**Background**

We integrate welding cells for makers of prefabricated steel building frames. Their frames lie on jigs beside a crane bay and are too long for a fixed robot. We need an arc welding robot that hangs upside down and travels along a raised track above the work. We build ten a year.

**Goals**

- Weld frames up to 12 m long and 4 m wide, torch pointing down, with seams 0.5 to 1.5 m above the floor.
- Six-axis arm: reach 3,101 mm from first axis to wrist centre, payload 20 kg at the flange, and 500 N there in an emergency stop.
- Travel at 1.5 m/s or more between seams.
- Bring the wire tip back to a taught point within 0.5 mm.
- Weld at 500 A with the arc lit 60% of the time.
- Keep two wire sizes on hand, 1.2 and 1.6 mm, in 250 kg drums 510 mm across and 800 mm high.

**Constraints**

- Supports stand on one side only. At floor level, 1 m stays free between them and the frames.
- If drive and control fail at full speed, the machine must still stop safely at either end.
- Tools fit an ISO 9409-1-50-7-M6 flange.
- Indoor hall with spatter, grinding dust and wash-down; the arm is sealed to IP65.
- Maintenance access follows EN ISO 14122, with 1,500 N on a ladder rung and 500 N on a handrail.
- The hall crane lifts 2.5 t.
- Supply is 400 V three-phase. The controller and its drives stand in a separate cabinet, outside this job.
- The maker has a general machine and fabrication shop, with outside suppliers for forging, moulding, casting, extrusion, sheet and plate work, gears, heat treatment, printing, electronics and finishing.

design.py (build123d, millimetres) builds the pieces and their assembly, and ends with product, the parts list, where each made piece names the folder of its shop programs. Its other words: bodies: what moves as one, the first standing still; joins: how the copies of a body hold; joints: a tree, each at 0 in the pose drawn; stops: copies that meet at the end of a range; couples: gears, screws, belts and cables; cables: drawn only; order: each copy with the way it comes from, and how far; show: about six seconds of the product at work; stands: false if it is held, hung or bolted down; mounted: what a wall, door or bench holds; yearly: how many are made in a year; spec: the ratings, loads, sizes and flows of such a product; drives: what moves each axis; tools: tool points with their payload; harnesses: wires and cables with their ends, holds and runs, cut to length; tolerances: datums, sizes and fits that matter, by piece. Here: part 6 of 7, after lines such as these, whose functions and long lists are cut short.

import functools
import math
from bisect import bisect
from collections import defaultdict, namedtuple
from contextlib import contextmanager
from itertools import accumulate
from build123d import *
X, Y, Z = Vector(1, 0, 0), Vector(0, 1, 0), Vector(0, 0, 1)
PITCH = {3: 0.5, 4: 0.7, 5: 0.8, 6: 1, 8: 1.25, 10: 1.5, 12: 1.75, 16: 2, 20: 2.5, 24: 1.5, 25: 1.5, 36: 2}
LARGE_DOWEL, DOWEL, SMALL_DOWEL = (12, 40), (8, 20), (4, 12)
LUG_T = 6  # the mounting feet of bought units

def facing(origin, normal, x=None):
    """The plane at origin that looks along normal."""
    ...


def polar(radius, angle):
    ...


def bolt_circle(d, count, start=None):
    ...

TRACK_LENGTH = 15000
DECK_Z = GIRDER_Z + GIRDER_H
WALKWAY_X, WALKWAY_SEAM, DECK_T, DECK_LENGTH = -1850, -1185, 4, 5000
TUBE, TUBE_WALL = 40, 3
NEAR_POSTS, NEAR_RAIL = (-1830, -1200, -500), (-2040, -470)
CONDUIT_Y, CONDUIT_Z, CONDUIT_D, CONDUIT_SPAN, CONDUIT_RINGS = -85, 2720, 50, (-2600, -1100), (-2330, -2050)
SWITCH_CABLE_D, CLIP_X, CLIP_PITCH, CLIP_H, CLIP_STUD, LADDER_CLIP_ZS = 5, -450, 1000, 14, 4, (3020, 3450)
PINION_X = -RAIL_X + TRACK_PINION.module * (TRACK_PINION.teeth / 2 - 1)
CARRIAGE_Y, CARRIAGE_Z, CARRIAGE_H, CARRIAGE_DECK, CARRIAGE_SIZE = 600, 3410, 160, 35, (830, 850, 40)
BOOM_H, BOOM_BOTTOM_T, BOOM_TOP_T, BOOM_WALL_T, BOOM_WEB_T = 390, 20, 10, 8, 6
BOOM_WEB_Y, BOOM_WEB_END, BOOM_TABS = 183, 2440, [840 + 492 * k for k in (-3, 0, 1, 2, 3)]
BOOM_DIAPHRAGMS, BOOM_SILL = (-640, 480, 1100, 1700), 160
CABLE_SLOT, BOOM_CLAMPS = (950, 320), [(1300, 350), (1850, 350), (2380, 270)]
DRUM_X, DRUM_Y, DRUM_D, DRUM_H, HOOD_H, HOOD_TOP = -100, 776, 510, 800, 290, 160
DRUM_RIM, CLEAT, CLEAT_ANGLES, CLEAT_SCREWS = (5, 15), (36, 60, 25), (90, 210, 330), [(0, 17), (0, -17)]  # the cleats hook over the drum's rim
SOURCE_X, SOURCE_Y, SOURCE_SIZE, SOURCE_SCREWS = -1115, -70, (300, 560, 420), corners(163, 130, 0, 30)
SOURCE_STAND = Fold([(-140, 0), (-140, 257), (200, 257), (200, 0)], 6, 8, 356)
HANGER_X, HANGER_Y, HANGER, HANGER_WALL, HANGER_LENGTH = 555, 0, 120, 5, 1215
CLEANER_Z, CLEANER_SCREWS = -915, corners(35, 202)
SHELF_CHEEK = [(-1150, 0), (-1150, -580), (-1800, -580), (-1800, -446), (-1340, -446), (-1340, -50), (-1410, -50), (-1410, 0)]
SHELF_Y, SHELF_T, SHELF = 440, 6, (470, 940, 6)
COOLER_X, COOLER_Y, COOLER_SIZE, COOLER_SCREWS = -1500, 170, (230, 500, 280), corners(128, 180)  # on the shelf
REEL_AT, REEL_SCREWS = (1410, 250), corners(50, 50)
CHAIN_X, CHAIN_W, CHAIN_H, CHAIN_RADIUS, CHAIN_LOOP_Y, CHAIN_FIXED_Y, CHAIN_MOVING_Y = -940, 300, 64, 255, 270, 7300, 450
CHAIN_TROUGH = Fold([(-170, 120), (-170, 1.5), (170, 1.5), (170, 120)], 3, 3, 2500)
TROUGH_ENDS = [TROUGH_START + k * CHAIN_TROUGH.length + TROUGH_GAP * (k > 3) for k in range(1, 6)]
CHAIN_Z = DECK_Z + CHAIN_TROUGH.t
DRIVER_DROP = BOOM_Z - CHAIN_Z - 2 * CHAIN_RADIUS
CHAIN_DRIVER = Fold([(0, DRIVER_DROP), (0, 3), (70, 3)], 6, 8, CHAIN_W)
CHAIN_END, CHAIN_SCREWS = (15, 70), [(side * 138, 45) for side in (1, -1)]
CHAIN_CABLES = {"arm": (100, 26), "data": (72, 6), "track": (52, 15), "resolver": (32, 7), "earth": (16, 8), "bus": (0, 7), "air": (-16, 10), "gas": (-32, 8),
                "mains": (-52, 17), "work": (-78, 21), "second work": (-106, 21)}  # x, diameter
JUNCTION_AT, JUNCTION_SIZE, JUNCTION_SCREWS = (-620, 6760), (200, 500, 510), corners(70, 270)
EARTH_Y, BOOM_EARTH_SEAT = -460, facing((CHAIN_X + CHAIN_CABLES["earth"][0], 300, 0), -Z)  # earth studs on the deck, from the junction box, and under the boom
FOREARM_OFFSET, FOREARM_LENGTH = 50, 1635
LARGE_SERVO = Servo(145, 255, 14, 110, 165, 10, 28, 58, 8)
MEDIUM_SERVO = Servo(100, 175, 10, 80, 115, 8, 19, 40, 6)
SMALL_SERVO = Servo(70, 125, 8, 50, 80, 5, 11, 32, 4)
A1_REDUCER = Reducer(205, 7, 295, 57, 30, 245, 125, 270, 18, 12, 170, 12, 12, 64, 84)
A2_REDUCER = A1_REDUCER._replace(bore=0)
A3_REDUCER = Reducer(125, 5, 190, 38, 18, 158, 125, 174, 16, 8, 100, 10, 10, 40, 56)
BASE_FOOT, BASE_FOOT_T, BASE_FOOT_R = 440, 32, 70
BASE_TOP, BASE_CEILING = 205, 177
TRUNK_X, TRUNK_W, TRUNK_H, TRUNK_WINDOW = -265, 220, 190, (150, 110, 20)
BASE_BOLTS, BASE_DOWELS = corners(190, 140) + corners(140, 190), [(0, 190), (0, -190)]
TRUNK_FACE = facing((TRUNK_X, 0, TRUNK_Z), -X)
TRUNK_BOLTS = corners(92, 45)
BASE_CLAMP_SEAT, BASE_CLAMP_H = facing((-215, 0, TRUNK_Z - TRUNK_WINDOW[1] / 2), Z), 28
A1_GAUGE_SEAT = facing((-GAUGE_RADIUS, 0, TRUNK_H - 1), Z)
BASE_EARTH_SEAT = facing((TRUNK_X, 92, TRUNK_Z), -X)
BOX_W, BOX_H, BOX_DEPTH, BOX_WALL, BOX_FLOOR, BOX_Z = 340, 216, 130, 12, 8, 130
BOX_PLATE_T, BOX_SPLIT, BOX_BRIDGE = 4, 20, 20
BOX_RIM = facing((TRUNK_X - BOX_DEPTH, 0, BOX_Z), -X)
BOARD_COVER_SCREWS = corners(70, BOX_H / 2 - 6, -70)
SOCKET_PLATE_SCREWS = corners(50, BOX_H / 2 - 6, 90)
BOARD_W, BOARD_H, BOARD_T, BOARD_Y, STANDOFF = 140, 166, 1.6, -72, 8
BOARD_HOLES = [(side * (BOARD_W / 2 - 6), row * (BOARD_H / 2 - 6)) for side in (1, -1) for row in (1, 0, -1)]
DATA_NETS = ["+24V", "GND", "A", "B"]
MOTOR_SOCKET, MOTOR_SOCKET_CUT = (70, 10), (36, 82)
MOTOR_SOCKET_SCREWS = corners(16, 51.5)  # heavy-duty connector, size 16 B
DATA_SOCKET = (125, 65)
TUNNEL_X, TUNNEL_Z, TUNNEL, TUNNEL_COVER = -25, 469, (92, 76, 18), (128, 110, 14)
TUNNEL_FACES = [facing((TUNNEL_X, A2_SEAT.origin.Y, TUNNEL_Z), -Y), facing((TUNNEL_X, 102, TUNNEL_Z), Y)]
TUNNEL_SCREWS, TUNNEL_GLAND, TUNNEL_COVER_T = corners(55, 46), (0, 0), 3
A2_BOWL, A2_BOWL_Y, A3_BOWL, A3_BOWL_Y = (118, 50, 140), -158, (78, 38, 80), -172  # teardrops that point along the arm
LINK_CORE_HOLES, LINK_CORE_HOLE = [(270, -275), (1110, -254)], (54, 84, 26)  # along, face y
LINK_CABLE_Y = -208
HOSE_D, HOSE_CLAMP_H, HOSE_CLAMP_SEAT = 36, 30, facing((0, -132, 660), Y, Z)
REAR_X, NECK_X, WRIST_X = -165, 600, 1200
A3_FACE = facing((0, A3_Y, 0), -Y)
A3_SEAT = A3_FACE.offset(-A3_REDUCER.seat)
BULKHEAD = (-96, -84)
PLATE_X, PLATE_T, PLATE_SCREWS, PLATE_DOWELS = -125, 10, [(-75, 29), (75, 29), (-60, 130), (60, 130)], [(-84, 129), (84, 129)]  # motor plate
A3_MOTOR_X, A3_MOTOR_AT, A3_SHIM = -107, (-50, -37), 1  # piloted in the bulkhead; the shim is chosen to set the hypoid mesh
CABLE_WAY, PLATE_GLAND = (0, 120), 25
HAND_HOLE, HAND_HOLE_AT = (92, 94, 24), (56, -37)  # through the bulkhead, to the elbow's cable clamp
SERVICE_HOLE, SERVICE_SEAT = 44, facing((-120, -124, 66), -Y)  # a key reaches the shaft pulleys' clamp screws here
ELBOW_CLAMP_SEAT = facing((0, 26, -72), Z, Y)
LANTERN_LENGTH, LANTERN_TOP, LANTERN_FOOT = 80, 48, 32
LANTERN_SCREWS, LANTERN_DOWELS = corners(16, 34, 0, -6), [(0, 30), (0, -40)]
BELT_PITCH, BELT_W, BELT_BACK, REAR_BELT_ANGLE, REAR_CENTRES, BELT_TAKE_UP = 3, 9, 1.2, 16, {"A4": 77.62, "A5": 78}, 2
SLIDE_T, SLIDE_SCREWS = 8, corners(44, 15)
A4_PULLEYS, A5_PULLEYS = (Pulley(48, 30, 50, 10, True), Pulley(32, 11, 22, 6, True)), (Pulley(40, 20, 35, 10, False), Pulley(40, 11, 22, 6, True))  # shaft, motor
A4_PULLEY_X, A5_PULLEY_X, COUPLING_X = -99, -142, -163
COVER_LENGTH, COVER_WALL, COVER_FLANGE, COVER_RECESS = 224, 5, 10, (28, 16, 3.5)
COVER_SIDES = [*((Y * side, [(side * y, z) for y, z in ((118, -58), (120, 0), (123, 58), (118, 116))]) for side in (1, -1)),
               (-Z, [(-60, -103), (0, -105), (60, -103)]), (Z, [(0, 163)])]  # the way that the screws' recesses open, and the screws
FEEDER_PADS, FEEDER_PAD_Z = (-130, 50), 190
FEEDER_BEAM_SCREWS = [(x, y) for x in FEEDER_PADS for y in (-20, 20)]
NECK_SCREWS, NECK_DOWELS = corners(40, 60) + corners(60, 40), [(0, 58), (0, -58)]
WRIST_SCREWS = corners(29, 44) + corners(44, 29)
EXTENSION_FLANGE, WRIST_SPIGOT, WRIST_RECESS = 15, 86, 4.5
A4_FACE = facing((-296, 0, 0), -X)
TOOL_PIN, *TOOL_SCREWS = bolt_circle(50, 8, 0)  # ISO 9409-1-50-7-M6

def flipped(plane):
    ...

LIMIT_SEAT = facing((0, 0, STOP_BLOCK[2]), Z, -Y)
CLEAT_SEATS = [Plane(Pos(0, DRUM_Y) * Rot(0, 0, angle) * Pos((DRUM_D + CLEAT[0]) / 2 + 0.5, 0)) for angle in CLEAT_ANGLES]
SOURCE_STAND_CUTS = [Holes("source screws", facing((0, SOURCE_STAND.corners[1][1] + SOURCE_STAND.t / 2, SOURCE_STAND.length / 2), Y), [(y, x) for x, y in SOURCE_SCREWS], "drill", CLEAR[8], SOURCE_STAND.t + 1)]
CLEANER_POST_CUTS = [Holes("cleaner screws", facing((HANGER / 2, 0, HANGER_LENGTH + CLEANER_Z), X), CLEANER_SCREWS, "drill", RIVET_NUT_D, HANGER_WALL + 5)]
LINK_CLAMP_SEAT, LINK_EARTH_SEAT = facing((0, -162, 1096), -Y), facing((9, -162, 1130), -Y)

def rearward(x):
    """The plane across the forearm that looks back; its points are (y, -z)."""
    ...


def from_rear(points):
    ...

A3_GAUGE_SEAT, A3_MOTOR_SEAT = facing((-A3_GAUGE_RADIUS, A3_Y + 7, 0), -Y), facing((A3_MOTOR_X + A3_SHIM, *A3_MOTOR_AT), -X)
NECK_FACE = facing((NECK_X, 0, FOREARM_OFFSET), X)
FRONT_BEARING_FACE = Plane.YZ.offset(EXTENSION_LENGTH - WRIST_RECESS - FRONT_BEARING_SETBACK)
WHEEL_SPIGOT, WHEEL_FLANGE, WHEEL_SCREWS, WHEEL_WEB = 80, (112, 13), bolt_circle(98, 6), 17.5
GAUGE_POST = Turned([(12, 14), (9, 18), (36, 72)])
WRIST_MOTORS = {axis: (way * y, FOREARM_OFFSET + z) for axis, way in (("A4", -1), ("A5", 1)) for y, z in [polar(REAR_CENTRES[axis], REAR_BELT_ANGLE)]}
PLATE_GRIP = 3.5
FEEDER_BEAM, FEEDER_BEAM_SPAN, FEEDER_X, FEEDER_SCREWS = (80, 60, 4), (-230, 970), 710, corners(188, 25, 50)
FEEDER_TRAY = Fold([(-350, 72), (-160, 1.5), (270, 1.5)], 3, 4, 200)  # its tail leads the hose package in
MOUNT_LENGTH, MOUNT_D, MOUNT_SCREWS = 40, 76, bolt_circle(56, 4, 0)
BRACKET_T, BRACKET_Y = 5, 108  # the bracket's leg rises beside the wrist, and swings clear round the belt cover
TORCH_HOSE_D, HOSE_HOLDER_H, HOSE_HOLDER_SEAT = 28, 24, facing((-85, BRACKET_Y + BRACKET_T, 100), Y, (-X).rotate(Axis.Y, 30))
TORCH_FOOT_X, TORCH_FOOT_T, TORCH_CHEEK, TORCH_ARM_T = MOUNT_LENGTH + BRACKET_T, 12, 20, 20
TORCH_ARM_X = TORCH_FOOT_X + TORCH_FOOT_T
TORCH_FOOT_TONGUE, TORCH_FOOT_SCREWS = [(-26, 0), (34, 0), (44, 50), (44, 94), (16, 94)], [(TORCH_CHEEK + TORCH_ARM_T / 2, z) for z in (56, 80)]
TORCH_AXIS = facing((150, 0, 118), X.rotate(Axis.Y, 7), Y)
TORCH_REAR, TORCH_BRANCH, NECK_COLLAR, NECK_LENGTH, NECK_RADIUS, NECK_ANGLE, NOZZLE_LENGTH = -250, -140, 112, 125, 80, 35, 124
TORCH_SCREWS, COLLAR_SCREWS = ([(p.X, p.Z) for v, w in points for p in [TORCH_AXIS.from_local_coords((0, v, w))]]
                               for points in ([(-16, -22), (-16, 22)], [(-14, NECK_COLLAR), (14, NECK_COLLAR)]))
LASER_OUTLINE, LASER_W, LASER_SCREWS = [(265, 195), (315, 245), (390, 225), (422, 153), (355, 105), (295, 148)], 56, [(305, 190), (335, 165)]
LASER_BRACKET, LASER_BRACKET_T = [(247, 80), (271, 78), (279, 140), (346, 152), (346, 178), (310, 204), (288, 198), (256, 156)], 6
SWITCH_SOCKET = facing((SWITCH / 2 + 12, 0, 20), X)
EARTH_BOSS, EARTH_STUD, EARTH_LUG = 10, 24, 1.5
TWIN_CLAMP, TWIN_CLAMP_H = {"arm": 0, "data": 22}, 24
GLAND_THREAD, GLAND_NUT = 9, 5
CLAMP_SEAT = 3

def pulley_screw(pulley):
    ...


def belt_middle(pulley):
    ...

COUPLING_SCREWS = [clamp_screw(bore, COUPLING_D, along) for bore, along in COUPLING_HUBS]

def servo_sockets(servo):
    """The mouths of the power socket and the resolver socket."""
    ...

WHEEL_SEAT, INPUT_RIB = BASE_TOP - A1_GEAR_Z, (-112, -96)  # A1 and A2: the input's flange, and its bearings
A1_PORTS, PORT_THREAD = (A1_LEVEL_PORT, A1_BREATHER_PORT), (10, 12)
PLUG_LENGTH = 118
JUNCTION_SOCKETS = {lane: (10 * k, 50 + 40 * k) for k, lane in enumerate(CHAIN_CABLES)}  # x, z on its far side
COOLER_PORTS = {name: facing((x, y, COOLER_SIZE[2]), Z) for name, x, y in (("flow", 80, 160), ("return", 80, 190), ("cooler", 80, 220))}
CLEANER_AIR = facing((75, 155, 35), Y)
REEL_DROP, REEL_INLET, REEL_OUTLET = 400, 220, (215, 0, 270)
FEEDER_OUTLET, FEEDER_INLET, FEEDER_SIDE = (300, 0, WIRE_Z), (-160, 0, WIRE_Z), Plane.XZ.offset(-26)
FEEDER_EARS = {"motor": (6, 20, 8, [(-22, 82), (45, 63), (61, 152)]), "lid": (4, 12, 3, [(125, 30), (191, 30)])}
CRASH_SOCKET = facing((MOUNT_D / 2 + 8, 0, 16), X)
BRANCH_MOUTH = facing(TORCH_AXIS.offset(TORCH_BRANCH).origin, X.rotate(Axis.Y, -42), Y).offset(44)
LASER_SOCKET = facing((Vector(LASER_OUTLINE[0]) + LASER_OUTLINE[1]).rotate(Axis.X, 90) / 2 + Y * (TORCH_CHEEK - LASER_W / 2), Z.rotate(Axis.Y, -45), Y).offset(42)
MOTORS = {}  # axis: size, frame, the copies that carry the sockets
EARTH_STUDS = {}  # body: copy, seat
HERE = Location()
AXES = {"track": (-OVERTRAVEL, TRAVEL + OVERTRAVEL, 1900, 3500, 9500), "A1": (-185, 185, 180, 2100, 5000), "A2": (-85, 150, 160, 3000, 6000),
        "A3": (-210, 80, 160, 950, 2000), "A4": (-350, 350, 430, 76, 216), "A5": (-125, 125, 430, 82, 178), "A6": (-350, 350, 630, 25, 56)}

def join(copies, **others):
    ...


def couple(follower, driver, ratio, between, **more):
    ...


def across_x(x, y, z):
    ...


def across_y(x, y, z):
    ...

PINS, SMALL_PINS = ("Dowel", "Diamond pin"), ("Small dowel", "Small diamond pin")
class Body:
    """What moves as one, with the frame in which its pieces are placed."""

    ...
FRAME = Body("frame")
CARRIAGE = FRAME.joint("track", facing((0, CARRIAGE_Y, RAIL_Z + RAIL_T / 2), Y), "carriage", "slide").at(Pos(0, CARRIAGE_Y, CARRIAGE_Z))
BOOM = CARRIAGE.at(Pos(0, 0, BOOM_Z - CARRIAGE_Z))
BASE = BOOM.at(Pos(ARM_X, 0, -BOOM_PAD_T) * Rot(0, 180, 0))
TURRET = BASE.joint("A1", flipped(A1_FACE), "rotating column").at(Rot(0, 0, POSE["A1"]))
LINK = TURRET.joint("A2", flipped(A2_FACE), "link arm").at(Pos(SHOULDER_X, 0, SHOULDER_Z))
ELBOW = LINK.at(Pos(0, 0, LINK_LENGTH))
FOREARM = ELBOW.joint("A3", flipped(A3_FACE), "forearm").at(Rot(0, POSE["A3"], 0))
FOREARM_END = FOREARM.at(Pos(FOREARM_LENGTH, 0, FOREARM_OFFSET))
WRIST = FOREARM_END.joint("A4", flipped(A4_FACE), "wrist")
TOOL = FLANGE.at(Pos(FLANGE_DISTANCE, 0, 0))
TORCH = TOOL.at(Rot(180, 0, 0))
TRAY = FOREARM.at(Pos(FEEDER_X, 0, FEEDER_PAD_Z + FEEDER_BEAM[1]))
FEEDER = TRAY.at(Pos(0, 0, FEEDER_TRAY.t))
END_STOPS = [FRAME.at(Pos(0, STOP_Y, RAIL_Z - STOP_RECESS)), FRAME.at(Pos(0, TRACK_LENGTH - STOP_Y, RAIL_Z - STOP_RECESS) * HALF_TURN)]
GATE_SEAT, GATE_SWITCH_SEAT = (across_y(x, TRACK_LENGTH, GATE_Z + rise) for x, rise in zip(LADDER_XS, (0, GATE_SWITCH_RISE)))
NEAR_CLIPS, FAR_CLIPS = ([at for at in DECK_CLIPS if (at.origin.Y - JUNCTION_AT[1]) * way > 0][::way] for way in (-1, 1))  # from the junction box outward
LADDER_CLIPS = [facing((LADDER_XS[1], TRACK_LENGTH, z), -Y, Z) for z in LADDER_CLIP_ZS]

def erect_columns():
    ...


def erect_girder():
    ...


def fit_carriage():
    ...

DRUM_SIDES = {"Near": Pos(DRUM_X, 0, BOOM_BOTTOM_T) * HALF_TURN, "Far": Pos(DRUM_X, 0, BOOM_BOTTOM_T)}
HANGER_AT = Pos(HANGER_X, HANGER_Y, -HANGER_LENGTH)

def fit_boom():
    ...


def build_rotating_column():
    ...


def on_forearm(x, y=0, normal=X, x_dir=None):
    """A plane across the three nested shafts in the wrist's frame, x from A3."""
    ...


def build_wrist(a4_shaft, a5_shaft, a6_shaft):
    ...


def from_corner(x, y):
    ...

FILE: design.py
def build_forearm():
    a4_shaft, a5_shaft, a6_shaft = (body.joint(f"{axis} shaft", A4_FACE) for body, axis in ((FOREARM_END, "A4"), (WRIST, "A5"), (WRIST, "A6")))
    face = PLATE_X - PLATE_T
    flanges = {"A3": facing((A3_MOTOR_X, *A3_MOTOR_AT), X), "A6": facing((face - LANTERN_LENGTH, 0, FOREARM_OFFSET), X, Z),
               **{axis: facing((face - SLIDE_T, *at), X, Z) for axis, at in WRIST_MOTORS.items()}}
    a3_rotor, a4_rotor, a5_rotor = (FOREARM.joint(f"{axis} rotor", flipped(flanges[axis])) for axis in ("A3", "A4", "A5"))
    a3_crown = FOREARM.joint("A3 input", flipped(A3_FACE))

    housing = FOREARM.put("Arm housing")
    FOREARM.put("Elbow cable clamp", ELBOW_CLAMP_SEAT, Z * 20, Y * -190)
    FOREARM_END.bearing("6806", a4_shaft, on_forearm(BULKHEAD[0]), X * -100, press=housing)
    FOREARM_END.bearing("6806", a4_shaft, on_forearm(NECK_X, normal=-X), X * 20, press=housing)
    FOREARM.pin_pair(PINS, [NECK_FACE.location * Pos(x, y, -DOWEL[1] / 2) for x, y in NECK_DOWELS], X * 20, housing)
    extension = FOREARM.put("Arm extension", Pos(NECK_FACE.origin), X * 30)
    front_bearing = NECK_X + FRONT_BEARING_FACE.origin.X
    FOREARM_END.bearing("6806", a4_shaft, on_forearm(front_bearing, normal=-X), X * 20, press=extension)
    FOREARM_END.put("Snap ring", on_forearm(front_bearing), X * 20)
    FOREARM.screws(8, 30, NECK_FACE.offset(EXTENSION_FLANGE), NECK_SCREWS, reach=1, aside=from_corner)
    with FOREARM.group("wrist", X * 1400):
        build_wrist(a4_shaft, a5_shaft, a6_shaft)
    FOREARM.screws(6, 30, facing((WRIST_X - EXTENSION_FLANGE, 0, FOREARM_OFFSET), -X), WRIST_SCREWS, reach=1, aside=from_corner)

    FOREARM.put("Small O-ring", A3_SEAT, Y * -40)
    carrier, crown, hypoid = ELBOW.place("A3 reducer carrier", A3_FACE), a3_crown.place("A3 reducer crown wheel", A3_FACE), a3_rotor.place("A3 reducer pinion", flanges["A3"])
    with FOREARM.group("A3 reducer", Y * -130):
        case = FOREARM.place("A3 reducer case", A3_FACE)
        FOREARM.bring(case + carrier + crown)
        FOREARM.put("Elbow grommet", flipped(A3_FACE.offset(-A3_REDUCER.length)), Y * 30, press=case)
    FOREARM.case_screws(A3_REDUCER, A3_FACE, 30)

    FOREARM.put("A3 motor shim", A3_MOTOR_SEAT, X * -80)
    with FOREARM.group("A3 motor", X * -170):
        join(hypoid, press=FOREARM.bring(FOREARM.motor("A3", "Medium", a3_rotor, flanges["A3"]))[:1])
        FOREARM.bring(hypoid, X * 60)
    FOREARM.motor_screws("Medium", flanges["A3"], 25)
    couple("A3 input", "A3", -30, crown + ["A3 reducer case-1"], unit=True)
    couple("A3 rotor", "A3 input", 5, hypoid + crown, unit=True)

    # With the two pulleys and the coupling unclamped, the wrist draws out with its shafts
    belts = []
    for axis, shaft, rotor, pair, hub in (("A4", a4_shaft, a4_rotor, A4_PULLEYS, on_forearm(A4_PULLEY_X, normal=-X, x_dir=-Z)),
                                          ("A5", a5_shaft, a5_rotor, A5_PULLEYS, on_forearm(A5_PULLEY_X, x_dir=Z.rotate(Axis.X, -REAR_BELT_ANGLE)))):
        wheel = shaft.pulley(f"{axis} shaft pulley", pair[0], hub, f"{axis} shaft-1", X * -100)
        middle, (y, z) = hub.offset(belt_middle(pair[0])).origin, WRIST_MOTORS[axis]
        belt = FOREARM_END.put(f"{axis} belt", facing(middle, X, Vector(0, y, z - FOREARM_OFFSET)), X * -100)
        belts.append((axis, rotor, wheel, belt[0], facing((FOREARM_LENGTH + middle.X - belt_middle(pair[1]), y, z), X, Z)))
    coupling = on_forearm(COUPLING_X, normal=-X, x_dir=-Y)
    bellows = a6_shaft.put("Bellows coupling", coupling, X * -50, clamp=["A6 shaft-1"])
    a6_shaft.clamp_screw(3, 10, coupling, COUPLING_SCREWS[0])
    FOREARM.pin_pair(PINS, [facing((face + 1 + DOWEL[1], y, z), -X, Z) for y, z in PLATE_DOWELS], X * -60, housing)
    plate, middle = FOREARM.put("Motor plate", rearward(PLATE_X), X * -100), facing((face, 0, FOREARM_OFFSET), -X)
    FOREARM.screws(6, 20, rearward(PLATE_X - PLATE_GRIP), from_rear(PLATE_SCREWS))
    FOREARM.pin_pair(SMALL_PINS, [middle.location * Pos(x, y, -SMALL_DOWEL[1] / 2) for x, y in LANTERN_DOWELS], X * -80, plate)
    FOREARM.put("Wrist motors gland", facing((face, *CABLE_WAY), -X), X * -50)
    FOREARM.put("Motor lantern", middle, X * -100)
    FOREARM.screws(5, 40, middle.offset(LANTERN_FOOT), LANTERN_SCREWS, reach=LANTERN_LENGTH)
    join(bellows, clamp=FOREARM.bring(FOREARM.motor("A6", "Small", Body(a6_shaft.name, FOREARM.frame), flanges["A6"]), X * -60)[:1])
    FOREARM.motor_screws("Small", flanges["A6"], 20)
    a6_shaft.clamp_screw(3, 10, coupling, COUPLING_SCREWS[1])
    for axis, rotor, wheel, belt, hub in belts:
        with FOREARM.group(f"{axis} motor", X * -220):
            shaft = FOREARM.bring(FOREARM.motor(axis, "Small", rotor, flanges[axis]))[:1]
            FOREARM.put("Motor slide", flanges[axis], X * 50)
            FOREARM.motor_screws("Small", flanges[axis], 14)
            couple(rotor.name, f"{axis} shaft", None, rotor.put(f"{axis} motor pulley", hub, X * 40, press=shaft) + wheel, belt=belt)
        FOREARM.screws(6, 16, flipped(flanges[axis]), SLIDE_SCREWS, reach=30)


BOARD_PLANE = flipped(BOX_RIM.shift_origin(BOX_RIM.origin + Y * BOARD_Y).offset(-STANDOFF))
SOCKET_PLANE = BOX_RIM.offset(BOX_PLATE_T)


def build_base():
    BASE.put("Base")
    BASE.put("Base cable clamp", BASE_CLAMP_SEAT, Z * 32, X * -120)
    BASE.put("Gauge post", A1_GAUGE_SEAT.offset(-GAUGE_POST.outside[1][1]), Z * 30)
    BASE.put("Connector box", HERE, X * -30)
    BASE.screws(8, 22, TRUNK_FACE.offset(BOX_FLOOR), TRUNK_BOLTS, reach=BOX_DEPTH)
    BASE.earth_stud(BASE_EARTH_SEAT, BOX_DEPTH)
    with BASE.group("socket plate", X * -50):
        BASE.put("Socket plate", BOX_RIM)
        motor, data = (SOCKET_PLANE.location * Pos(at) for at in (MOTOR_SOCKET, DATA_SOCKET))
        BASE.bring(BASE.place("Motor socket", motor) + BASE.place("Motor plug", motor), X * -30)
        BASE.screws(4, 10, Plane(motor).offset(4), MOTOR_SOCKET_SCREWS, reach=PLUG_LENGTH)
        BASE.put("Data socket", data, X * -30)
        BASE.put("Data socket nut", data * Pos(0, 0, -BOX_PLATE_T - GLAND_NUT), X * 30)


def build_arm():
    with BASE.group("arm", Z * 300):
        build_rotating_column()
        with BASE.group("base", Z * -50):
            build_base()
        BASE.output_screws(A1_REDUCER, facing((0, 0, BASE_CEILING), -Z), 50, BASE_CEILING)
        link = LINK.put("Link arm", HERE, Y * -50)
        LINK.output_screws(A2_REDUCER, across_y(0, A2_BOWL_Y, 0), 50, 100)
        LINK.put("Link cable clamp", facing(LINK_CLAMP_SEAT.origin, -Y, Z), Y * -130)
        LINK.earth_stud(LINK_EARTH_SEAT, 130)
        with FOREARM.group("forearm", Y * 50):
            build_forearm()
        ELBOW.output_screws(A3_REDUCER, across_y(0, A3_BOWL_Y, 0), 40, 80)
        LINK.put("Core cap", [across_y(0, y, along) for along, y in LINK_CORE_HOLES], Y * -40, press=link)
        FOREARM.put("Service cap", SERVICE_SEAT, Y * -20, press=["Arm housing-1"])
        with BASE.group("board cover", X * -50):
            BASE.put("Board cover", BOX_RIM)
            BASE.put("Standoff", [BOARD_PLANE.location * Pos(x, y, -STANDOFF) for x, y in BOARD_HOLES], X * 20)
            BASE.put("Resolver board", BOARD_PLANE, X * 20)
            BASE.screws(3, 6, BOARD_PLANE.offset(BOARD_T), BOARD_HOLES)
        BASE.screws(5, 12, SOCKET_PLANE, BOARD_COVER_SCREWS + SOCKET_PLATE_SCREWS, reach=30)
        FOREARM.put("Rear cover", Pos(REAR_X, 0, 0), X * -COVER_LENGTH)
        for way, points in COVER_SIDES:
            FOREARM.screws(5, 20, rearward(REAR_X - COVER_FLANGE), from_rear(points), reach=1, aside=lambda y, z: (40 * way.Y, -40 * way.Z))
    BASE.screws(20, 70, Plane.XY.offset(BASE_FOOT_T), BASE_BOLTS, aside=lambda x, y: (0, math.copysign(300, y)))


SOURCE_AT = Pos(SOURCE_X, SOURCE_Y, BOOM_H + SOURCE_STAND_CUTS[0].at.origin.Y)
COOLER_AT = Pos(COOLER_X, COOLER_Y, SHELF_CHEEK[3][1] + SHELF_T)
CHAIN_ENDS = [FRAME.at(Pos(CHAIN_X, CHAIN_FIXED_Y, CHAIN_Z + CHAIN_H / 2)), BOOM.at(Pos(CHAIN_X, CHAIN_MOVING_Y - CARRIAGE_Y, -DRIVER_DROP - CHAIN_H / 2))]
REEL_PLANE = facing((*REEL_AT, 0), -Z)
EARTH_SEAT = facing((JUNCTION_AT[0], JUNCTION_AT[1] + EARTH_Y, DECK_Z), Z)
FEEDER_BEAM_AT = facing((FEEDER_BEAM_SPAN[0], 0, FEEDER_PAD_Z + FEEDER_BEAM[1] / 2), X)


def fit_welding_gear():
    for body, piece, seat, points, sheet in ((FRAME, "Junction box", facing((*JUNCTION_AT, DECK_Z), Z), JUNCTION_SCREWS, DECK_T), (BOOM, "Welding source", Plane(SOURCE_AT), SOURCE_SCREWS, SOURCE_STAND.t),
                                             (BOOM, "Torch cooler", Plane(COOLER_AT), COOLER_SCREWS, SHELF_T)):
        body.put(piece, seat, Z * 150)
        body.bolts_and_nuts(8, 22, LUG_T + sheet, [seat.offset(LUG_T)], points, "Screw")
    cleaner = Plane(HANGER_AT * CLEANER_POST_CUTS[0].at.location)
    BOOM.rivet_nuts(cleaner, CLEANER_SCREWS, ["Cleaner post-1"])
    for piece, seat, points in (("Torch cleaner", cleaner, CLEANER_SCREWS), ("Hose reel", REEL_PLANE, REEL_SCREWS)):
        BOOM.put(piece, seat, seat.z_dir * 150)
        BOOM.screws(8, 22, seat.offset(LUG_T), points)
    BOOM.earth_stud(BOOM_EARTH_SEAT)
    FRAME.earth_stud(EARTH_SEAT)
    FRAME.put("Nut M8", flipped(EARTH_SEAT.offset(-DECK_T)), Z * -30)
    for end, way, grip, past_column in zip(CHAIN_ENDS, (-Z, Z), (CHAIN_TROUGH.t + DECK_T, CHAIN_DRIVER.t), ([Y * -400, Z * -400], [])):
        end.put("Chain end", HERE, Y * 400)
        end.put("Screw M8x22", [facing(way * (CHAIN_H / 2 + grip) + at, way) for at in CHAIN_SCREWS], way * 32, *past_column)
    # The chain rolls on with the carriage and glides on itself and on the far troughs' glides; it is listed with the frame
    FRAME.bring(FRAME.place("Energy chain", Pos(CHAIN_X, 0, CHAIN_Z)), in_place="opened")
    FRAME.rivet_nuts(across_y(0, -TUBE, CONDUIT_Z), [(x, 0) for x in NEAR_POSTS[:2]], ["Near post-1", "Near post-2"])
    clamps = FRAME.put("Conduit clamp", [across_y(x, -TUBE, CONDUIT_Z) for x in NEAR_POSTS[:2]], Y * -30)
    join(clamps, clamp=FRAME.put("Supply conduit", across_x(CONDUIT_SPAN[0], CONDUIT_Y, CONDUIT_Z), X * -1000))
    FRAME.put("Conduit ring", [across_x(x, CONDUIT_Y, CONDUIT_Z) for x in CONDUIT_RINGS], X * -300, clamp=["Supply conduit-1"])
    for k, (name, where) in enumerate(DRUM_SIDES.items()):
        drum = BOOM.put(f"{name} wire drum", where * Pos(0, DRUM_Y), Z * 500, rests=[f"Drum tray-{k + 1}"])
        BOOM.at(where).put("Drum cleat", CLEAT_SEATS, Z * DRUM_H)
        BOOM.at(where).screws(10, 35, [seat.offset(CLEAT[2]) for seat in CLEAT_SEATS], CLEAT_SCREWS)
        BOOM.put(f"{name} drum hood", where * Pos(0, DRUM_Y, DRUM_H), Z * 50, rests=drum)

    BOOM.put("Boom cable clamp", [facing((x, y, 0), -Z, -X) for x, y in BOOM_CLAMPS], Z * -30)
    LINK.put("Hose clamp", HOSE_CLAMP_SEAT, Y * 30)
    FOREARM.put("Feeder beam", FEEDER_BEAM_AT, Z * 30)
    FOREARM.screws(8, 22, Plane.XY.offset(FEEDER_PAD_Z + FEEDER_BEAM[2]), FEEDER_BEAM_SCREWS, reach=FEEDER_BEAM[1])
    TRAY.rivet_nuts(Plane.XY, FEEDER_SCREWS, ["Feeder beam-1"])
    TRAY.put("Feeder tray", across_y(0, FEEDER_TRAY.length / 2, 0), Z * 30)
    with FEEDER.group("feeder", Z * 100):
        FEEDER.put("Wire feeder")
        for piece, (d, length, t, points) in FEEDER_EARS.items():
            FEEDER.put(f"Feeder {piece}", HERE, Y * 30)
            FEEDER.screws(d, length, flipped(FEEDER_SIDE.offset(-t)), [(x, -z) for x, z in points])
    FEEDER.screws(8, 25, Plane.XY.offset(LUG_T), FEEDER_SCREWS)
    TOOL.put("Tool pin", across_x(-6, *TOOL_PIN), X * 20, press=["Tool flange-1"])
    TOOL.put("Collision mount", Plane.YZ, X * 20)
    TOOL.screws(6, 20, Plane.YZ.offset(10), TOOL_SCREWS[::2], reach=MOUNT_LENGTH)
    TORCH.put("Torch bracket", HERE, X * 20, Y * 100)
    with TORCH.group("torch arm", X * 30):
        TORCH.put("Torch foot", Plane.YZ.offset(TORCH_FOOT_X))
        TORCH.put("Torch arm", across_y(0, TORCH_CHEEK + TORCH_ARM_T, 0), X * 20)
        TORCH.screws(8, 30, rearward(TORCH_FOOT_X), from_rear(TORCH_FOOT_SCREWS))
    TORCH.screws(6, 30, Plane.YZ.offset(TORCH_ARM_X), MOUNT_SCREWS)
    TORCH.put("Torch hose holder", HOSE_HOLDER_SEAT, Y * 30)
    TORCH.put("Nut M8", flipped(HOSE_HOLDER_SEAT.offset(-BRACKET_T)), Y * -30)
    TORCH.put("Torch", HERE, Y * -120)
    TORCH.screws(6, 35, facing(Y * (TORCH_CHEEK + TORCH_ARM_T), Y), from_rear(TORCH_SCREWS))
    cheek = facing(Y * (TORCH_CHEEK + LASER_BRACKET_T), Y)
    TORCH.put("Laser bracket", flipped(cheek), Y * 40)
    TORCH.screws(6, 16, cheek, from_rear(COLLAR_SCREWS))
    TORCH.put("Laser head", HERE, Y * -120)
    TORCH.screws(6, 16, cheek, from_rear(LASER_SCREWS))


erect_columns()
erect_girder()
fit_carriage()
fit_boom()
build_arm()
fit_welding_gear()

# ---------------------------------------------------------------- wiring
# The controller's cabinet stands apart. It holds the fuses, the seven servo drives, the brake outputs and the two-channel stop circuit,
# which takes the torque off the drives, drops the brakes and cuts the arc, and stays open until it is reset at the cabinet.
# The conduit brings gas, air and the four data cables to the junction box. The power cables and work leads come down to it from the building's
# cable tray. All of them belong to the site, and are left out up to there
#   400 V from the drives: track, A1 and A2 16 A each (peak 38 A), A3 6 A (15 A), A4 to A6 1.9 A each (6 A); "Track motor", "Arm supply" and "Arm"
#   24 V from the brake outputs: 0.9 A for each large brake, 0.6 A for A3, 0.4 A for A4 to A6; in the same cables, insulated like the phases
#   24 V 0.4 A and RS-485 for the resolver board, which has a tracking converter for each of A1 to A6 on J1 to J6; "Arm data", "Board supply" and "Arm"
#   the track's resolver goes straight to its drive; "Track resolver"
#   400 V 34 A mains for the welding source, and its commands and arc enable; "Welding mains" and "Source bus"
#   the welding current comes back from the work by two leads, not through bearings or rails; gas reaches the feeder's valve by "Shielding gas" and the hose package
#   the source gives up to 500 A to the torch, 42 V to the feeder and 24 V to the laser head and the cleaner's valves; the hose package, "Laser" and "Cleaner"
#   24 V 3 A from the source for the cooler, whose flow switch cuts the arc; "Cooler". Its water joins the hose package at the source; "Water flow" and "Water return"
#   6 bar air for the cleaner's clamp, reamer and cutter; "Cleaner air"
#   stop circuit: the track's ends and the ladder's gate by "Near switch" and "Far switches", the collision mount by "Crash switch", the hose package and "Source bus"
#   the lock of the ladder's guard has no cable: its key comes out of a key switch in the cabinet, which opens the stop circuit
#   steelwork, boom, base and link arm each have an earth stud; "Earth", "Boom earth" and "Arm"
# The arm's harness is single wires and 3 mm pairs, which bear 600 degrees of twist a metre. It is clamped untwisted with each axis at the middle of its range:
# A1 then turns 185 degrees over 320 mm along its axis, and A3 145 degrees over 265 mm. Its wires are potted in the column's two glands and in the elbow's grommet.

IN_CHAIN = round(CHAIN_FIXED_Y + CHAIN_MOVING_Y + 2 * (CHAIN_END[1] - 12 - CHAIN_LOOP_Y) + math.pi * (CHAIN_RADIUS - CHAIN_H / 2))
FREE_LENGTHS = {  # of each harness's runs, in their order
    "Arm": [145, 125, 115, 115, 120, 130, 145, 165, 63, 555, 135, 110, 430, 410, 260, 295, 1800, 140, 690, 310, 150, 120, 155, 130, 130, 110, 150, 160, 185],
    "Board supply": [335],
    "Arm supply": [1210, IN_CHAIN, 2765, 553, 546, 745], "Arm data": [1105, IN_CHAIN, 2755, 553, 546, 565],
    "Track motor": [1155, IN_CHAIN, 1300], "Track resolver": [1215, IN_CHAIN, 1330], "Boom earth": [1270, IN_CHAIN, 445], "Cleaner air": [1385, IN_CHAIN, 3545],
    "Welding mains": [1515, IN_CHAIN, 1555], "Work lead": [1595, IN_CHAIN, 1575], "Second work lead": [1680, IN_CHAIN, 1645],
    "Shielding gas": [1445, IN_CHAIN, 1595], "Source bus": [1325, IN_CHAIN, 1590],
    "Near switch": [155, *[CLIP_PITCH + 2] * 6, 1190], "Far switches": [685, *[CLIP_PITCH + 2] * 7, 1190, 945, 435, 225],
    "Water flow": [1165], "Water return": [1195], "Cooler": [1160],
    "Cleaner": [4165], "Laser": [250], "Crash switch": [230], "Earth": [220]}
RESOLVER_PAIR = {"kind": "2x0.14 screened robot cable", "d": 3}
SWITCH_CABLE, SWITCH_NETS = {"kind": "4x0.34 cable", "d": SWITCH_CABLE_D}, ("+24V", "channel 2", "GND", "channel 1")
CRASH_NETS = [f"crash {channel}{side}" for channel in (1, 2) for side in "+-"]
WATER_HOSE, COOLER_NETS = {"kind": "PU hose 8x6", "d": 8}, {"pump +24V": 3, "flow switch+": 0.05, "pump GND": 3, "flow switch-": 0.05}  # amps
SLEEVE = {"cover": "sleeve"}
CORE_COLOURS = ("white", "brown", "green", "yellow", "grey", "pink", "blue", "red", "black")
MOTOR_WIRES = {LARGE_SERVO: (4, 16, 0.9), MEDIUM_SERVO: (1, 6, 0.6), SMALL_SERVO: (0.5, 1.9, 0.4)}  # mm2, amps, brake's amps
BONDS = {"base earth": 4, "link earth": 2.5}  # mm2
ARM_AXES = [axis for axis in AXES if axis != "track"]


def resolver_nets(k):
    """Rotor, sine and cosine: three pairs, each with its screen."""
    return [net for pair in ("EXC", "SIN", "COS") for net in (f"{pair}{k}", f"{pair}LO{k}", "GND")]


def motor_cores(axis):
    """Net, colour, mm2 and amps of a motor's phases, earth and brake."""
    size, amps, brake = MOTOR_WIRES[MOTORS[axis][0]]
    return [*((f"{axis} {phase}", colour, size, amps) for phase, colour in zip("UVW", ("brown", "black", "grey"))), ("PE", "green-yellow", size, 0),
            (f"{axis} brake+", "red", 0.5, brake), (f"{axis} brake-", "blue", 0.5, brake)]


def signal_cores(nets, amps=0.05, first=1):
    return [[net, str(first + k), str(1 + k), colour, amps] for k, (net, colour) in enumerate(zip(nets, CORE_COLOURS))]


def resolver_cores(k):
    return [[net, a, b, "screen" if net == "GND" else colour, amps] for net, a, b, colour, amps in signal_cores(resolver_nets(k))]


def power_cores(*axes, bonds=()):
    cores = sum(map(motor_cores, axes), []) + [("PE", "green-yellow", size, 0) for size in bonds]
    return [[net, str(pin), str(pin), f"{colour} {max(size, 1)} mm2", amps] for pin, (net, colour, size, amps) in enumerate(cores, 1)]


def wire_end(body, on, by, mouth, **more):
    out = body.way(mouth.z_dir)
    return {"on": on, "by": by, "at": body.point(mouth.origin), "out": out, "row": list(Vector(out).cross(Vector(more["exit"]))) if "exit" in more else body.way(mouth.x_dir), **more}


def earth_end(body, out):
    stud, seat = EARTH_STUDS[body]
    return wire_end(body, stud, "ring M8", facing(seat.offset(EARTH_BOSS).origin, out, seat.z_dir))


def hold(body, at, along, **how):
    return {**how, "at": body.point(at), "along": body.way(along)}


def motor_ends(axis, **more):
    servo, motor, *copies = MOTORS[axis]
    plugs = ("M23 6", "M23 12") if servo is LARGE_SERVO else ("Mini-Fit 2x3", "Micro-Fit 2x5")
    return {f"{axis} {kind}": wire_end(motor, copy, plug, mouth, keyed="marked with its axis", **more)
            for kind, copy, plug, mouth in zip(("power", "resolver"), copies, plugs, servo_sockets(servo))}


def harness(name, ends, holds, ways, **more):
    """Each way leads from an end or hold through points to the next; a dict at its end adds words to the run."""
    runs = []
    for way, length in zip(ways, FREE_LENGTHS[name], strict=True):
        words = way.pop() if isinstance(way[-1], dict) else {}
        runs.append({"via": [way[0], length, *way[1:]], **words})
    return {"name": name, "ends": ends, "holds": holds, "runs": runs, **more}


def arm_harness():
    insert = flipped(Plane(SOCKET_PLANE.location * Pos(*MOTOR_SOCKET, -14)))
    cores = [(axis, pin, *core) for axis in ARM_AXES for pin, core in enumerate(motor_cores(axis), 1)]
    pins = {str(k + 1): BASE.point(insert.from_local_coords((6 * (k % 4 - 1.5), 6 * (k // 4 - 4.5)))) for k in range(len(cores) + len(BONDS))}
    ends = {"X30": wire_end(BASE, "Motor socket-1", "spring", insert, pins=pins), "base earth": earth_end(BASE, -Y), "link earth": earth_end(LINK, Z)}
    for k, axis in enumerate(ARM_AXES, 1):
        ends |= {f"J{k}": {"board": "Resolver board-1", "ref": f"J{k}", "keyed": "marked with its axis"}}
        ends |= motor_ends(axis, fitted_in_place=True, **({"exit": TURRET.way(-Z)} if k < 3 else {}))
    arm_gland, motor_gland = (face.from_local_coords((*TUNNEL_GLAND, 10)) for face in TUNNEL_FACES)
    holds = {"box": hold(BASE, (TRUNK_X - 10, 0, BASE_CLAMP_SEAT.origin.Z + BASE_CLAMP_H + 6), X),
             "base": hold(BASE, BASE_CLAMP_SEAT.offset(BASE_CLAMP_H).origin, X, by="Base cable clamp-1"),
             "column": hold(TURRET, (0, 0, 430), Z),
             "motor gland": hold(TURRET, motor_gland, Y, by="Motor gland-1"),
             "arm gland": hold(TURRET, arm_gland, -Y, by="Arm gland-1"),
             "link": hold(LINK, (0, LINK_CABLE_Y, LINK_CLAMP_SEAT.origin.Z), Z, by="Link cable clamp-1"),
             "elbow": hold(FOREARM, (0, ELBOW_CLAMP_SEAT.origin.Y, 0), Y, by="Elbow cable clamp-1"),
             "wrist motors": hold(FOREARM, (PLATE_X - PLATE_T - 5, *CABLE_WAY), -X, by="Wrist motors gland-1"),
             "A3 motor": hold(FOREARM, (PLATE_X + 15, *HAND_HOLE_AT), -X)}
    ways = [["X30", "box"], ["X30", "base earth"], *([f"J{k}", "box"] for k in range(1, 7)), ["box", "base"],
            ["base", BASE.point(-70, 0, 60), BASE.point(0, 0, 110), BASE.point(0, 0, 250), "column", SLEEVE],
            ["column", TURRET.point(TUNNEL_X, 60, TUNNEL_Z), "motor gland"], ["column", TURRET.point(TUNNEL_X, -50, TUNNEL_Z), "arm gland"],
            ["motor gland", TURRET.point(-110, 210, 450), TURRET.point(-250, 165, 470), "A1 power", {"cover": "conduit 13"}],
            ["motor gland", TURRET.point(-90, 215, 490), TURRET.point(-190, 150, 630), "A1 resolver", SLEEVE],
            ["motor gland", "A2 power", {"cover": "conduit 13"}], ["motor gland", "A2 resolver", SLEEVE],
            ["arm gland", TURRET.point(-35, -230, 445), TURRET.point(20, -400, 470), TURRET.point(140, -420, 550), LINK.point(0, -310, 10), LINK.point(0, -212, 120),
             LINK.point(0, LINK_CABLE_Y, 600), "link", {"cover": "conduit 23"}],
            ["link", LINK.point(18, -200, 1175), "link earth"],
            ["link", ELBOW.point(0, -235, -110), ELBOW.point(0, -310, -105), ELBOW.point(0, -365, -55), ELBOW.point(0, -305, 0), ELBOW.point(0, -150, 0), "elbow", SLEEVE],
            ["elbow", FOREARM.point(0, 78, 40), FOREARM.point(-15, 52, 110), FOREARM.point(-70, 4, CABLE_WAY[1]), "wrist motors", SLEEVE],
            ["elbow", FOREARM.point(-30, 70, -15), "A3 motor", SLEEVE],
            *(["A3 motor" if axis == "A3" else "wrist motors", f"{axis} {kind}"] for axis in ARM_AXES[2:] for kind in ("power", "resolver"))]
    ends["A1 resolver"] |= {"exit": TURRET.way(X), "row": TURRET.way(Z)}
    wires = [[net, f"X30.{k}", f"{axis} power.{pin}", f"{size} mm2 flex 600 V {colour}", amps] for k, (axis, pin, net, colour, size, amps) in enumerate(cores, 1)]
    wires += [["PE", f"X30.{k}", f"{end}.1", f"{size} mm2 flex 600 V green-yellow"] for k, (end, size) in enumerate(BONDS.items(), len(cores) + 1)]
    cables = [{**RESOLVER_PAIR, "from": f"J{k}", "to": f"{axis} resolver", "cores": resolver_cores(k)[pair:pair + 3]} for k, axis in enumerate(ARM_AXES, 1) for pair in (0, 3, 6)]
    return harness("Arm", ends, holds, ways, wires=wires, cables=cables, after="@forearm")


def board_supply():
    ends = {"X31": wire_end(BASE, "Data socket-1", "lead", flipped(Plane(SOCKET_PLANE.location * Pos(*DATA_SOCKET, -14))), pitch=2), "J7": {"board": "Resolver board-1", "ref": "J7"}}
    wires = [[net, f"X31.{pin}", f"J7.{pin}", f"AWG24 {colour}", amps] for net, pin, _, colour, amps in signal_cores(DATA_NETS, 0.4)]
    return harness("Board supply", ends, {}, [["X31", BASE.point(-330, 45, 60), "J7", {"cover": "twisted"}]], wires=wires, after="@forearm")


def through_chain(name, lane, end, onward, cable, by="lead", rise=((110, 0), (200, 50), (225, 150))):
    """A cable from the junction box through the energy chain and up into the boom; the arm's two go on under it."""
    (x, d), (gland_x, gland_z) = CHAIN_CABLES[lane], JUNCTION_SOCKETS[lane]
    gland = facing((JUNCTION_AT[0] + gland_x, JUNCTION_AT[1] + JUNCTION_SIZE[1] / 2 + 12, DECK_Z + gland_z), Y)
    holds = {which: hold(body, (x, CHAIN_END[1] - 12, 0), -Y, by=f"Chain end-{k}") for k, (which, body) in enumerate(zip(("fixed", "moving"), CHAIN_ENDS), 1)}
    radius = (gland.origin.X - CHAIN_X - x) / 2
    turn = [[CHAIN_X + x + radius + u, TROUGH_ENDS[2] + v, CHAIN_Z + CHAIN_H / 2] for u, v in (polar(radius, angle) for angle in (30, 60, 90, 120, 150))]  # flat, under the gliding chain
    ways = [["box", *turn, "fixed"], ["fixed", "moving", {"chain": True}], ["moving", *(CHAIN_ENDS[1].point(x, y, z) for y, z in rise)]]
    if lane in TWIN_CLAMP:
        ways[-1] += map(BOOM.point, across_boom(TWIN_CLAMP[lane], d / 2))
        for k, (x, y) in enumerate(BOOM_CLAMPS, 1):
            holds[f"clamp {k}"] = hold(BOOM, (x, y + TWIN_CLAMP[lane], -TWIN_CLAMP_H), X, by=f"Boom cable clamp-{k}")
            ways[-1].append(f"clamp {k}")
            ways.append([f"clamp {k}"])
    ways[-1] += [*(BOOM.point(p) for p in onward), "end"]
    return harness(name, {"box": wire_end(FRAME, "Junction box-1", by, gland), "end": end}, holds, ways, cables=[{"d": d, **cable, "from": "box", "to": "end"}])


def across_boom(aside, above):
    """The way inside the boom past the track motor, and out through the slot in its bottom."""
    way = [(BOOM_DIAPHRAGMS[0], 0, BOOM_SILL), (-360, 55, BOOM_SILL), (PINION_X, 110, BOOM_SILL), (BOOM_DIAPHRAGMS[1], 30, BOOM_SILL), (770, BOOM_WEB_Y - 20, 115), (*CABLE_SLOT, 0)]
    return [(x, y + aside, z + above) for x, y, z in way]


def to_cleaner(aside):
    return [*across_boom(aside, 40), (CABLE_SLOT[0], CABLE_SLOT[1] + aside + 10, -80), (HANGER_X + 150, 80, -300)]


def supply_cables():
    hood, data = (Plane(SOCKET_PLANE.location * Pos(*at, z)) for at, z in ((MOTOR_SOCKET, PLUG_LENGTH), (DATA_SOCKET, 14)))
    track = motor_ends("track", exit=BOOM.way(-Y), after=MOTORS["track"][2])
    mains = [[net, str(pin), str(pin), colour, amps] for pin, (net, colour, amps) in enumerate((("L1", "brown", 34), ("L2", "black", 34), ("L3", "grey", 34), ("PE", "green-yellow", 0)), 1)]
    return [
        through_chain("Arm supply", "arm", wire_end(BASE, "Motor socket-1", "heavy-duty 40", hood, drawn="Motor plug-1", amps=16, mm2=4),
                      [(2760, 270, -60), (2880, 170, -100)], {"kind": "38x1 screened robot cable", "cores": power_cores(*ARM_AXES, bonds=BONDS.values())}),
        through_chain("Arm data", "data", wire_end(BASE, "Data socket-1", "M12 4", data),
                      [(2660, 270, -15), (2780, 190, -40)], {"kind": "4x0.25 screened robot cable", "cores": signal_cores(DATA_NETS, 0.4)}),
        through_chain("Track motor", "track", track["track power"], [(BOOM_DIAPHRAGMS[0], -40, 200), (-360, -70, 250), (PINION_X, -140, 256)],
                      {"kind": "6x4 screened robot cable", "cores": power_cores("track")}),
        through_chain("Track resolver", "resolver", track["track resolver"], [(BOOM_DIAPHRAGMS[0], -60, 230), (-360, -70, 295), (PINION_X, -130, 304)],
                      {"kind": "6x0.14 screened robot cable", "cores": resolver_cores(7)}),
        through_chain("Welding mains", "mains", wire_end(SOURCE, "Welding source-1", "lead", SOURCE_SOCKETS["mains"]), behind_source(0), {"kind": "4x10 robot cable", "cores": mains}),
        *(through_chain(f"{lane.capitalize()} lead", lane, wire_end(SOURCE, "Welding source-1", "lead", SOURCE_SOCKETS[lane]), behind_source(aside, 36),
                        {"kind": "1x120 flex welding cable", "cores": [["WORK", "1", "1", "black", 194]]})  # together 500 A with the arc lit 60% of the time
          for lane, aside in (("work", 20), ("second work", -14))),
        through_chain("Boom earth", "earth", earth_end(BOOM, -Y), [], {"kind": "1x16 flex cable", "cores": [["PE", "1", "1", "green-yellow", 0]]}, rise=((130, 0), (330, 140))),
        through_chain("Cleaner air", "air", wire_end(CLEANER, "Torch cleaner-1", "fitting", CLEANER_AIR), to_cleaner(8), {"kind": "PU hose 10x8"}, "fitting"),
        through_chain("Shielding gas", "gas", wire_end(SOURCE, "Welding source-1", "fitting", SOURCE_SOCKETS["gas"]), behind_source(0, -24), {"kind": "PU hose 8x6"}, "fitting"),
        through_chain("Source bus", "bus", wire_end(SOURCE, "Welding source-1", "M12 8", SOURCE_SOCKETS["bus"]), behind_source(25, -24),
                      {"kind": "8x0.25 screened robot cable", "cores": signal_cores(["arc enable+", "arc enable-", "CAN H", "CAN L", *CRASH_NETS])})]


SOURCE, CLEANER = BOOM.at(SOURCE_AT), BOOM.at(HANGER_AT * CLEANER_POST_CUTS[0].at.location)
SOURCE_SOCKETS = {name: facing((x, SOURCE_SIZE[1] / 2, z), Y) for name, x, z in (("mains", 60, 60), ("cleaner", 100, 30), ("hose", -60, 80), ("work", 10, 50), ("second work", -20, 130),
                                                                                  ("gas", 60, 120), ("bus", 100, 150), ("flow", -110, 190), ("return", -110, 220), ("cooler", -110, 250))}


def behind_source(aside, back=0):
    return [(SOURCE_X + x + aside, SOURCE_Y + y + back, z - aside - back) for x, y, z in ((40, 60, 250), (0, 30, BOOM_H), (190, 100, 530), (200, 380, 650))]


def cleaner_cable():
    ends = {"source": wire_end(SOURCE, "Welding source-1", "M12 5", SOURCE_SOCKETS["cleaner"]),
            "cleaner": wire_end(CLEANER, "Torch cleaner-1", "M12 5", facing((45, 160, 70), Y))}
    way = ["source", *map(BOOM.point, behind_source(25)[::-1] + to_cleaner(-10)), "cleaner"]
    return harness("Cleaner", ends, {}, [way], cables=[{"kind": "5x0.34 cable", "d": 5.5, "from": "source", "to": "cleaner", "cores": signal_cores(["+24V", "GND", "REAM", "CUT", "READY"], 0.5)}])


def cooler_lines():
    """Two hoses and a cable rise behind the boom's root from the cooler to the source."""
    cable = {"kind": "4x0.75 cable", "d": 7, "cores": [[*core, COOLER_NETS[core[0]]] for *core, _ in signal_cores(COOLER_NETS)]}
    for name, port, by, line in (("Water flow", "flow", "fitting", WATER_HOSE), ("Water return", "return", "fitting", WATER_HOSE), ("Cooler", "cooler", "M12 4", cable)):
        ends = {"cooler": wire_end(BOOM.at(COOLER_AT), "Torch cooler-1", by, COOLER_PORTS[port]), "source": wire_end(SOURCE, "Welding source-1", by, SOURCE_SOCKETS[port])}
        way = ["cooler", SOURCE.point(SOURCE_SOCKETS[port].origin + (-130, 170, -200)), "source"]
        yield harness(name, ends, {}, [way], cables=[{**line, "from": "cooler", "to": "source"}])


def laser_lead():
    """The laser head's lines leave the hose package at the torch."""
    ends = {"torch": wire_end(TORCH, "Torch-1", "M12 4", BRANCH_MOUTH), "laser": wire_end(TORCH, "Laser head-1", "lead", LASER_SOCKET)}
    return harness("Laser", ends, {}, [["torch", TORCH.point(170, -4, 278), "laser", {"cover": "conduit 17"}]],
                   cables=[{"kind": "4x0.25 screened cable", "d": 5, "from": "torch", "to": "laser", "cores": signal_cores(["laser +24V", "laser GND", "scan A", "scan B"], 0.3)}])


def crash_lead():
    """The collision mount's two contacts join the hose package at the torch."""
    ends = {"torch": wire_end(TORCH, "Torch-1", "lead", facing(TORCH_AXIS.offset(-15).origin - Y * TORCH_CHEEK, -Y)),
            "mount": wire_end(TOOL.at(Plane.YZ), "Collision mount-1", "M8 4", CRASH_SOCKET, exit=TOOL.way(X))}
    return harness("Crash switch", ends, {}, [["torch", TORCH.point(115, -70, 70), "mount"]], cables=[{**SWITCH_CABLE, "from": "torch", "to": "mount", "cores": signal_cores(CRASH_NETS)}])


def clipped(piece, seats, way=1, first=1):
    return {f"{piece.lower()} {n}": hold(FRAME, seat.offset(CLIP_H).origin, seat.x_dir * way, by=f"{piece}-{n}") for n, seat in enumerate(seats, first)}


def switch_cables(name, k):
    """From the junction box along the deck, round the beam's end and up to the stop block; the far one goes on to the gate."""
    way, stop = 2 * k - 1, END_STOPS[k]
    holds = clipped("Twin cable clip", FAR_CLIPS) if k else clipped("Cable clip", NEAR_CLIPS, way)
    ends = {"box": wire_end(FRAME, "Junction box-1", "lead", facing((JUNCTION_AT[0] + JUNCTION_SIZE[0] / 2, JUNCTION_AT[1] + 150 * way, DECK_Z + 40), X)),
            "limit": wire_end(stop.at(LIMIT_SEAT), f"Safety switch-{k + 2}", "M12 4", SWITCH_SOCKET)}
    deck, round_the_end = ["box", *holds], (stop.point(x * way, y, z) for x, y, z in ((450, -20, -270), (330, -185, -230), (100, -195, -40), (0, -150, 120)))
    ways = [*map(list, zip(deck, deck[1:])), [deck[-1], *round_the_end, "limit"]]
    if k:
        lower, upper = ladder = clipped("Cable clip", LADDER_CLIPS, first=len(NEAR_CLIPS) + 1)
        holds |= ladder
        ends["gate"] = wire_end(FRAME.at(GATE_SWITCH_SEAT), "Safety switch-1", "M12 4", SWITCH_SOCKET, exit=FRAME.way(-Z))
        ways += [[deck[-1], FRAME.point(-520, TRACK_LENGTH - 60, DECK_Z + 10), FRAME.point(-820, TRACK_LENGTH - 15, DECK_Z + 10), lower], [lower, upper], [upper, "gate"]]
    cables = [{**SWITCH_CABLE, "from": "box", "to": end, "cores": signal_cores([f"{name} {end} {net}" for net in SWITCH_NETS], first=1 + 4 * n)} for n, end in enumerate(list(ends)[1:])]
    return harness(name, ends, holds, ways, cables=cables)


def earth_bond():
    ends = {"box": wire_end(FRAME, "Junction box-1", "lead", facing((JUNCTION_AT[0], JUNCTION_AT[1] - JUNCTION_SIZE[1] / 2, DECK_Z + 70), -Y)), "stud": earth_end(FRAME, Y)}
    return harness("Earth", ends, {}, [["box", "stud"]], wires=[["PE", "box.1", "stud.1", "16 mm2 green-yellow"]], after=ends["stud"]["on"])


HARNESSES = [arm_harness(), board_supply(), *supply_cables(), cleaner_cable(), *cooler_lines(), laser_lead(), crash_lead(), switch_cables("Near switch", 0), switch_cables("Far switches", 1), earth_bond()]


def hose(d, *stations):
    return {"d": d, "finish": "black rubber", "through": [[body.name, body.point(at), body.way(Vector(along).normalized())] for body, at, along in stations]}


# The liners that the welding wire is pulled and pushed through; from the reel on they share a jacket with its current, gas, water and control lines
# The package has a fixed length and three slack loops: 2.2 m from the boom to the link arm for A1 and A2, one at the elbow and one at the wrist.
# The balancer's rope carries the first loop, and follows it as the arm draws it out.
REEL, HOSE_SADDLE = BOOM.at(REEL_PLANE), (145, -80, 1000)
HOOD_Z, LINER_RADIUS = BOOM_BOTTOM_T + DRUM_H + HOOD_H, 220  # the liner's arch over the hood is wide enough to leave no set in the wire
HOSES = [hose(10, (BOOM, (DRUM_X, DRUM_Y, HOOD_Z), Z), (BOOM, (DRUM_X + LINER_RADIUS, DRUM_Y, HOOD_Z + LINER_RADIUS), X), (BOOM, (DRUM_X + 2 * LINER_RADIUS, DRUM_Y, HOOD_Z), -Z),
              (BOOM, (900, 740, 200), (3, -1, -3)), (BOOM, (1420, 440, -20), (1, -1, 0)), (REEL, (150, -50, REEL_INLET), Z)),
         hose(24, (SOURCE, SOURCE_SOCKETS["hose"].origin, Y), (SOURCE, (-180, 400, 20), (-2, 0, -1)), (SOURCE, (-290, 260, -70), (0, -4, -1)), (BOOM, (SOURCE_X - 35, SOURCE_Y + 30, BOOM_H), -Z),
              (BOOM, (BOOM_DIAPHRAGMS[0], 50, 280), X), (BOOM, (-360, 75, 280), (2, 1, 0)), (BOOM, (PINION_X, 120, 280), X), (BOOM, (BOOM_DIAPHRAGMS[1] - 120, 60, 230), X),
              (BOOM, (760, BOOM_WEB_Y, 180), (2, 2, -1)), (BOOM, (CABLE_SLOT[0], CABLE_SLOT[1] - 40, 0), (1, 0, -1)), (BOOM, (1290, 180, -90), X), (REEL, (80, 0, REEL_INLET), Z)),
         hose(HOSE_D, (REEL, REEL_OUTLET, X), (REEL, (350, -20, 480), Z), (REEL, HOSE_SADDLE, Z), (REEL, (240, 100, 1250), (3, 2, 0)), (REEL, (380, 190, 980), (1, 1, -4)),
              (LINK, (140, -50, 270), (-3, -1, 1)), (LINK, HOSE_CLAMP_SEAT.offset(HOSE_CLAMP_H).origin, Z),
              (ELBOW, (0, 170, -150), (0, 1, 3)), (FOREARM, (20, 170, 330), Z), (FOREARM, (200, 70, 560), X), (FEEDER, FEEDER_INLET, X)),
         hose(TORCH_HOSE_D, (FEEDER, FEEDER_OUTLET, X), (FOREARM_END, (-230, -70, 385), X), (TORCH, (50, HOSE_HOLDER_SEAT.origin.Y + HOSE_HOLDER_H, 15), (-4, 0, 3)),
              (TORCH, HOSE_HOLDER_SEAT.offset(HOSE_HOLDER_H).origin, HOSE_HOLDER_SEAT.x_dir), (TORCH, (-175, 70, 150), (0, -5, 1)),
              (TORCH, TORCH_AXIS.offset(TORCH_REAR).origin, TORCH_AXIS.z_dir))]
BALANCER_ROPE = hose(4, (REEL, (145, -80, REEL_DROP), Z), (REEL, HOSE_SADDLE, Z)) | {"finish": "steel"}


# ---------------------------------------------------------------- materials, finishes and bought units

S235, DC01, C45, CRMO = "mild steel S235", "steel DC01", "steel C45", "alloy steel 42CrMo4"
DUCTILE, A356, AL6061, AL5052 = "ductile iron", "aluminium A356", "aluminium 6061-T6", "aluminium 5052-H32"
ORANGE, BLACK, GREY, DARK, WHITE = "#ff6a00 paint", "#1c1c1c paint", "#6c6e70 paint", "#505050 paint", "#dedede paint"
TAN, YELLOW, OLIVE, PALE_OLIVE = "#d4a868 paint", "#efe6a0 paint", "#3a4010 paint", "#7c7c50 paint"
BRIGHT, BLACKENED, ZINC = "steel", "blackened steel", "zinc steel"


def made(material, finish, *names, folder=None, **more):
    return {name: {"folder": folder or name.lower().replace(" ", "_"), "material": material, "finish": finish, **more} for name in names}


def bought(unit, finish, material, grams, **more):
    """grams: the mass of each piece of the unit; more: further words, by piece."""
    return {name: {"bought": unit, "finish": finish, "material": material, "grams": mass, **{word: value[name] for word, value in more.items() if name in value}} for name, mass in grams.items()}


def thread(d, z0, z1, at=Plane.XY, points=((0, 0),), male=False, pitch=None):
    return [{"male": male, "d": d, "pitch": pitch or PITCH[d], **{end: list(at.from_local_coords((x, y, z))) for end, z in (("from", z0), ("to", z1))}} for x, y in points]


def reducer_unit(unit, reducer, finish, grams):
    case, output, sleeve, *_ = grams
    threads = {output: thread(reducer.output_screw, 0, -2.5 * reducer.output_screw, points=bolt_circle(reducer.output_circle, reducer.output_count))}
    if reducer in (A1_REDUCER, A2_REDUCER):
        threads[sleeve] = thread(6, WHEEL_SEAT, WHEEL_SEAT + WHEEL_FLANGE[1], points=WHEEL_SCREWS)
    if reducer is A1_REDUCER:
        threads[case] = [t for port in A1_PORTS for t in thread(PORT_THREAD[0], 0, -PORT_THREAD[1], port)]
    return bought(unit, finish, "steel", grams, threads=threads)


def servo_unit(size, rating, finish, *grams):
    return bought(f"servo motor 400 V {rating} with shaft seal, 24 V brake and resolver", finish, "steel", {f"{size} motor {piece}": mass for piece, mass in zip(("stator", "rotor", "brake", "resolver"), grams)})


def fitting(name, unit, finish, material, grams, threads=()):
    return bought(unit, finish, material, {name: grams}, threads={name: threads} if threads else {})


def clamp_thread(d, seat):
    return thread(d, -CLAMP_SEAT - 0.5, -CLAMP_SEAT - 11, seat)


def pulley_unit(name, pulley, grams):
    keyed = pulley.bore == SMALL_SERVO.shaft
    unit = f"timing pulley 3GT, {pulley.teeth} teeth, {'inner' if pulley.flange_at_hub else 'outer'} flange, bore {pulley.bore} with {'keyway' if keyed else 'clamp hub'}"
    return fitting(name, unit, "aluminium", "aluminium", grams, () if keyed else clamp_thread(4, pulley_screw(pulley)))


FEEDER_UNIT = "four-roll robot wire feeder 42 V with gas valve, insulated"
PIECES = {
    **made(S235, DARK, "Column foot", "Column back", "Column front", "Column side"),
    **made(S235, TAN, "Column web", "Bracket web", "Bracket flange", "Bracket tip", "Column head", "Girder near bottom", "Girder middle bottom", "Girder far bottom",
           "Girder end web", "Girder middle web", "Girder diaphragm", "Girder end plate", "Girder splice plate"),
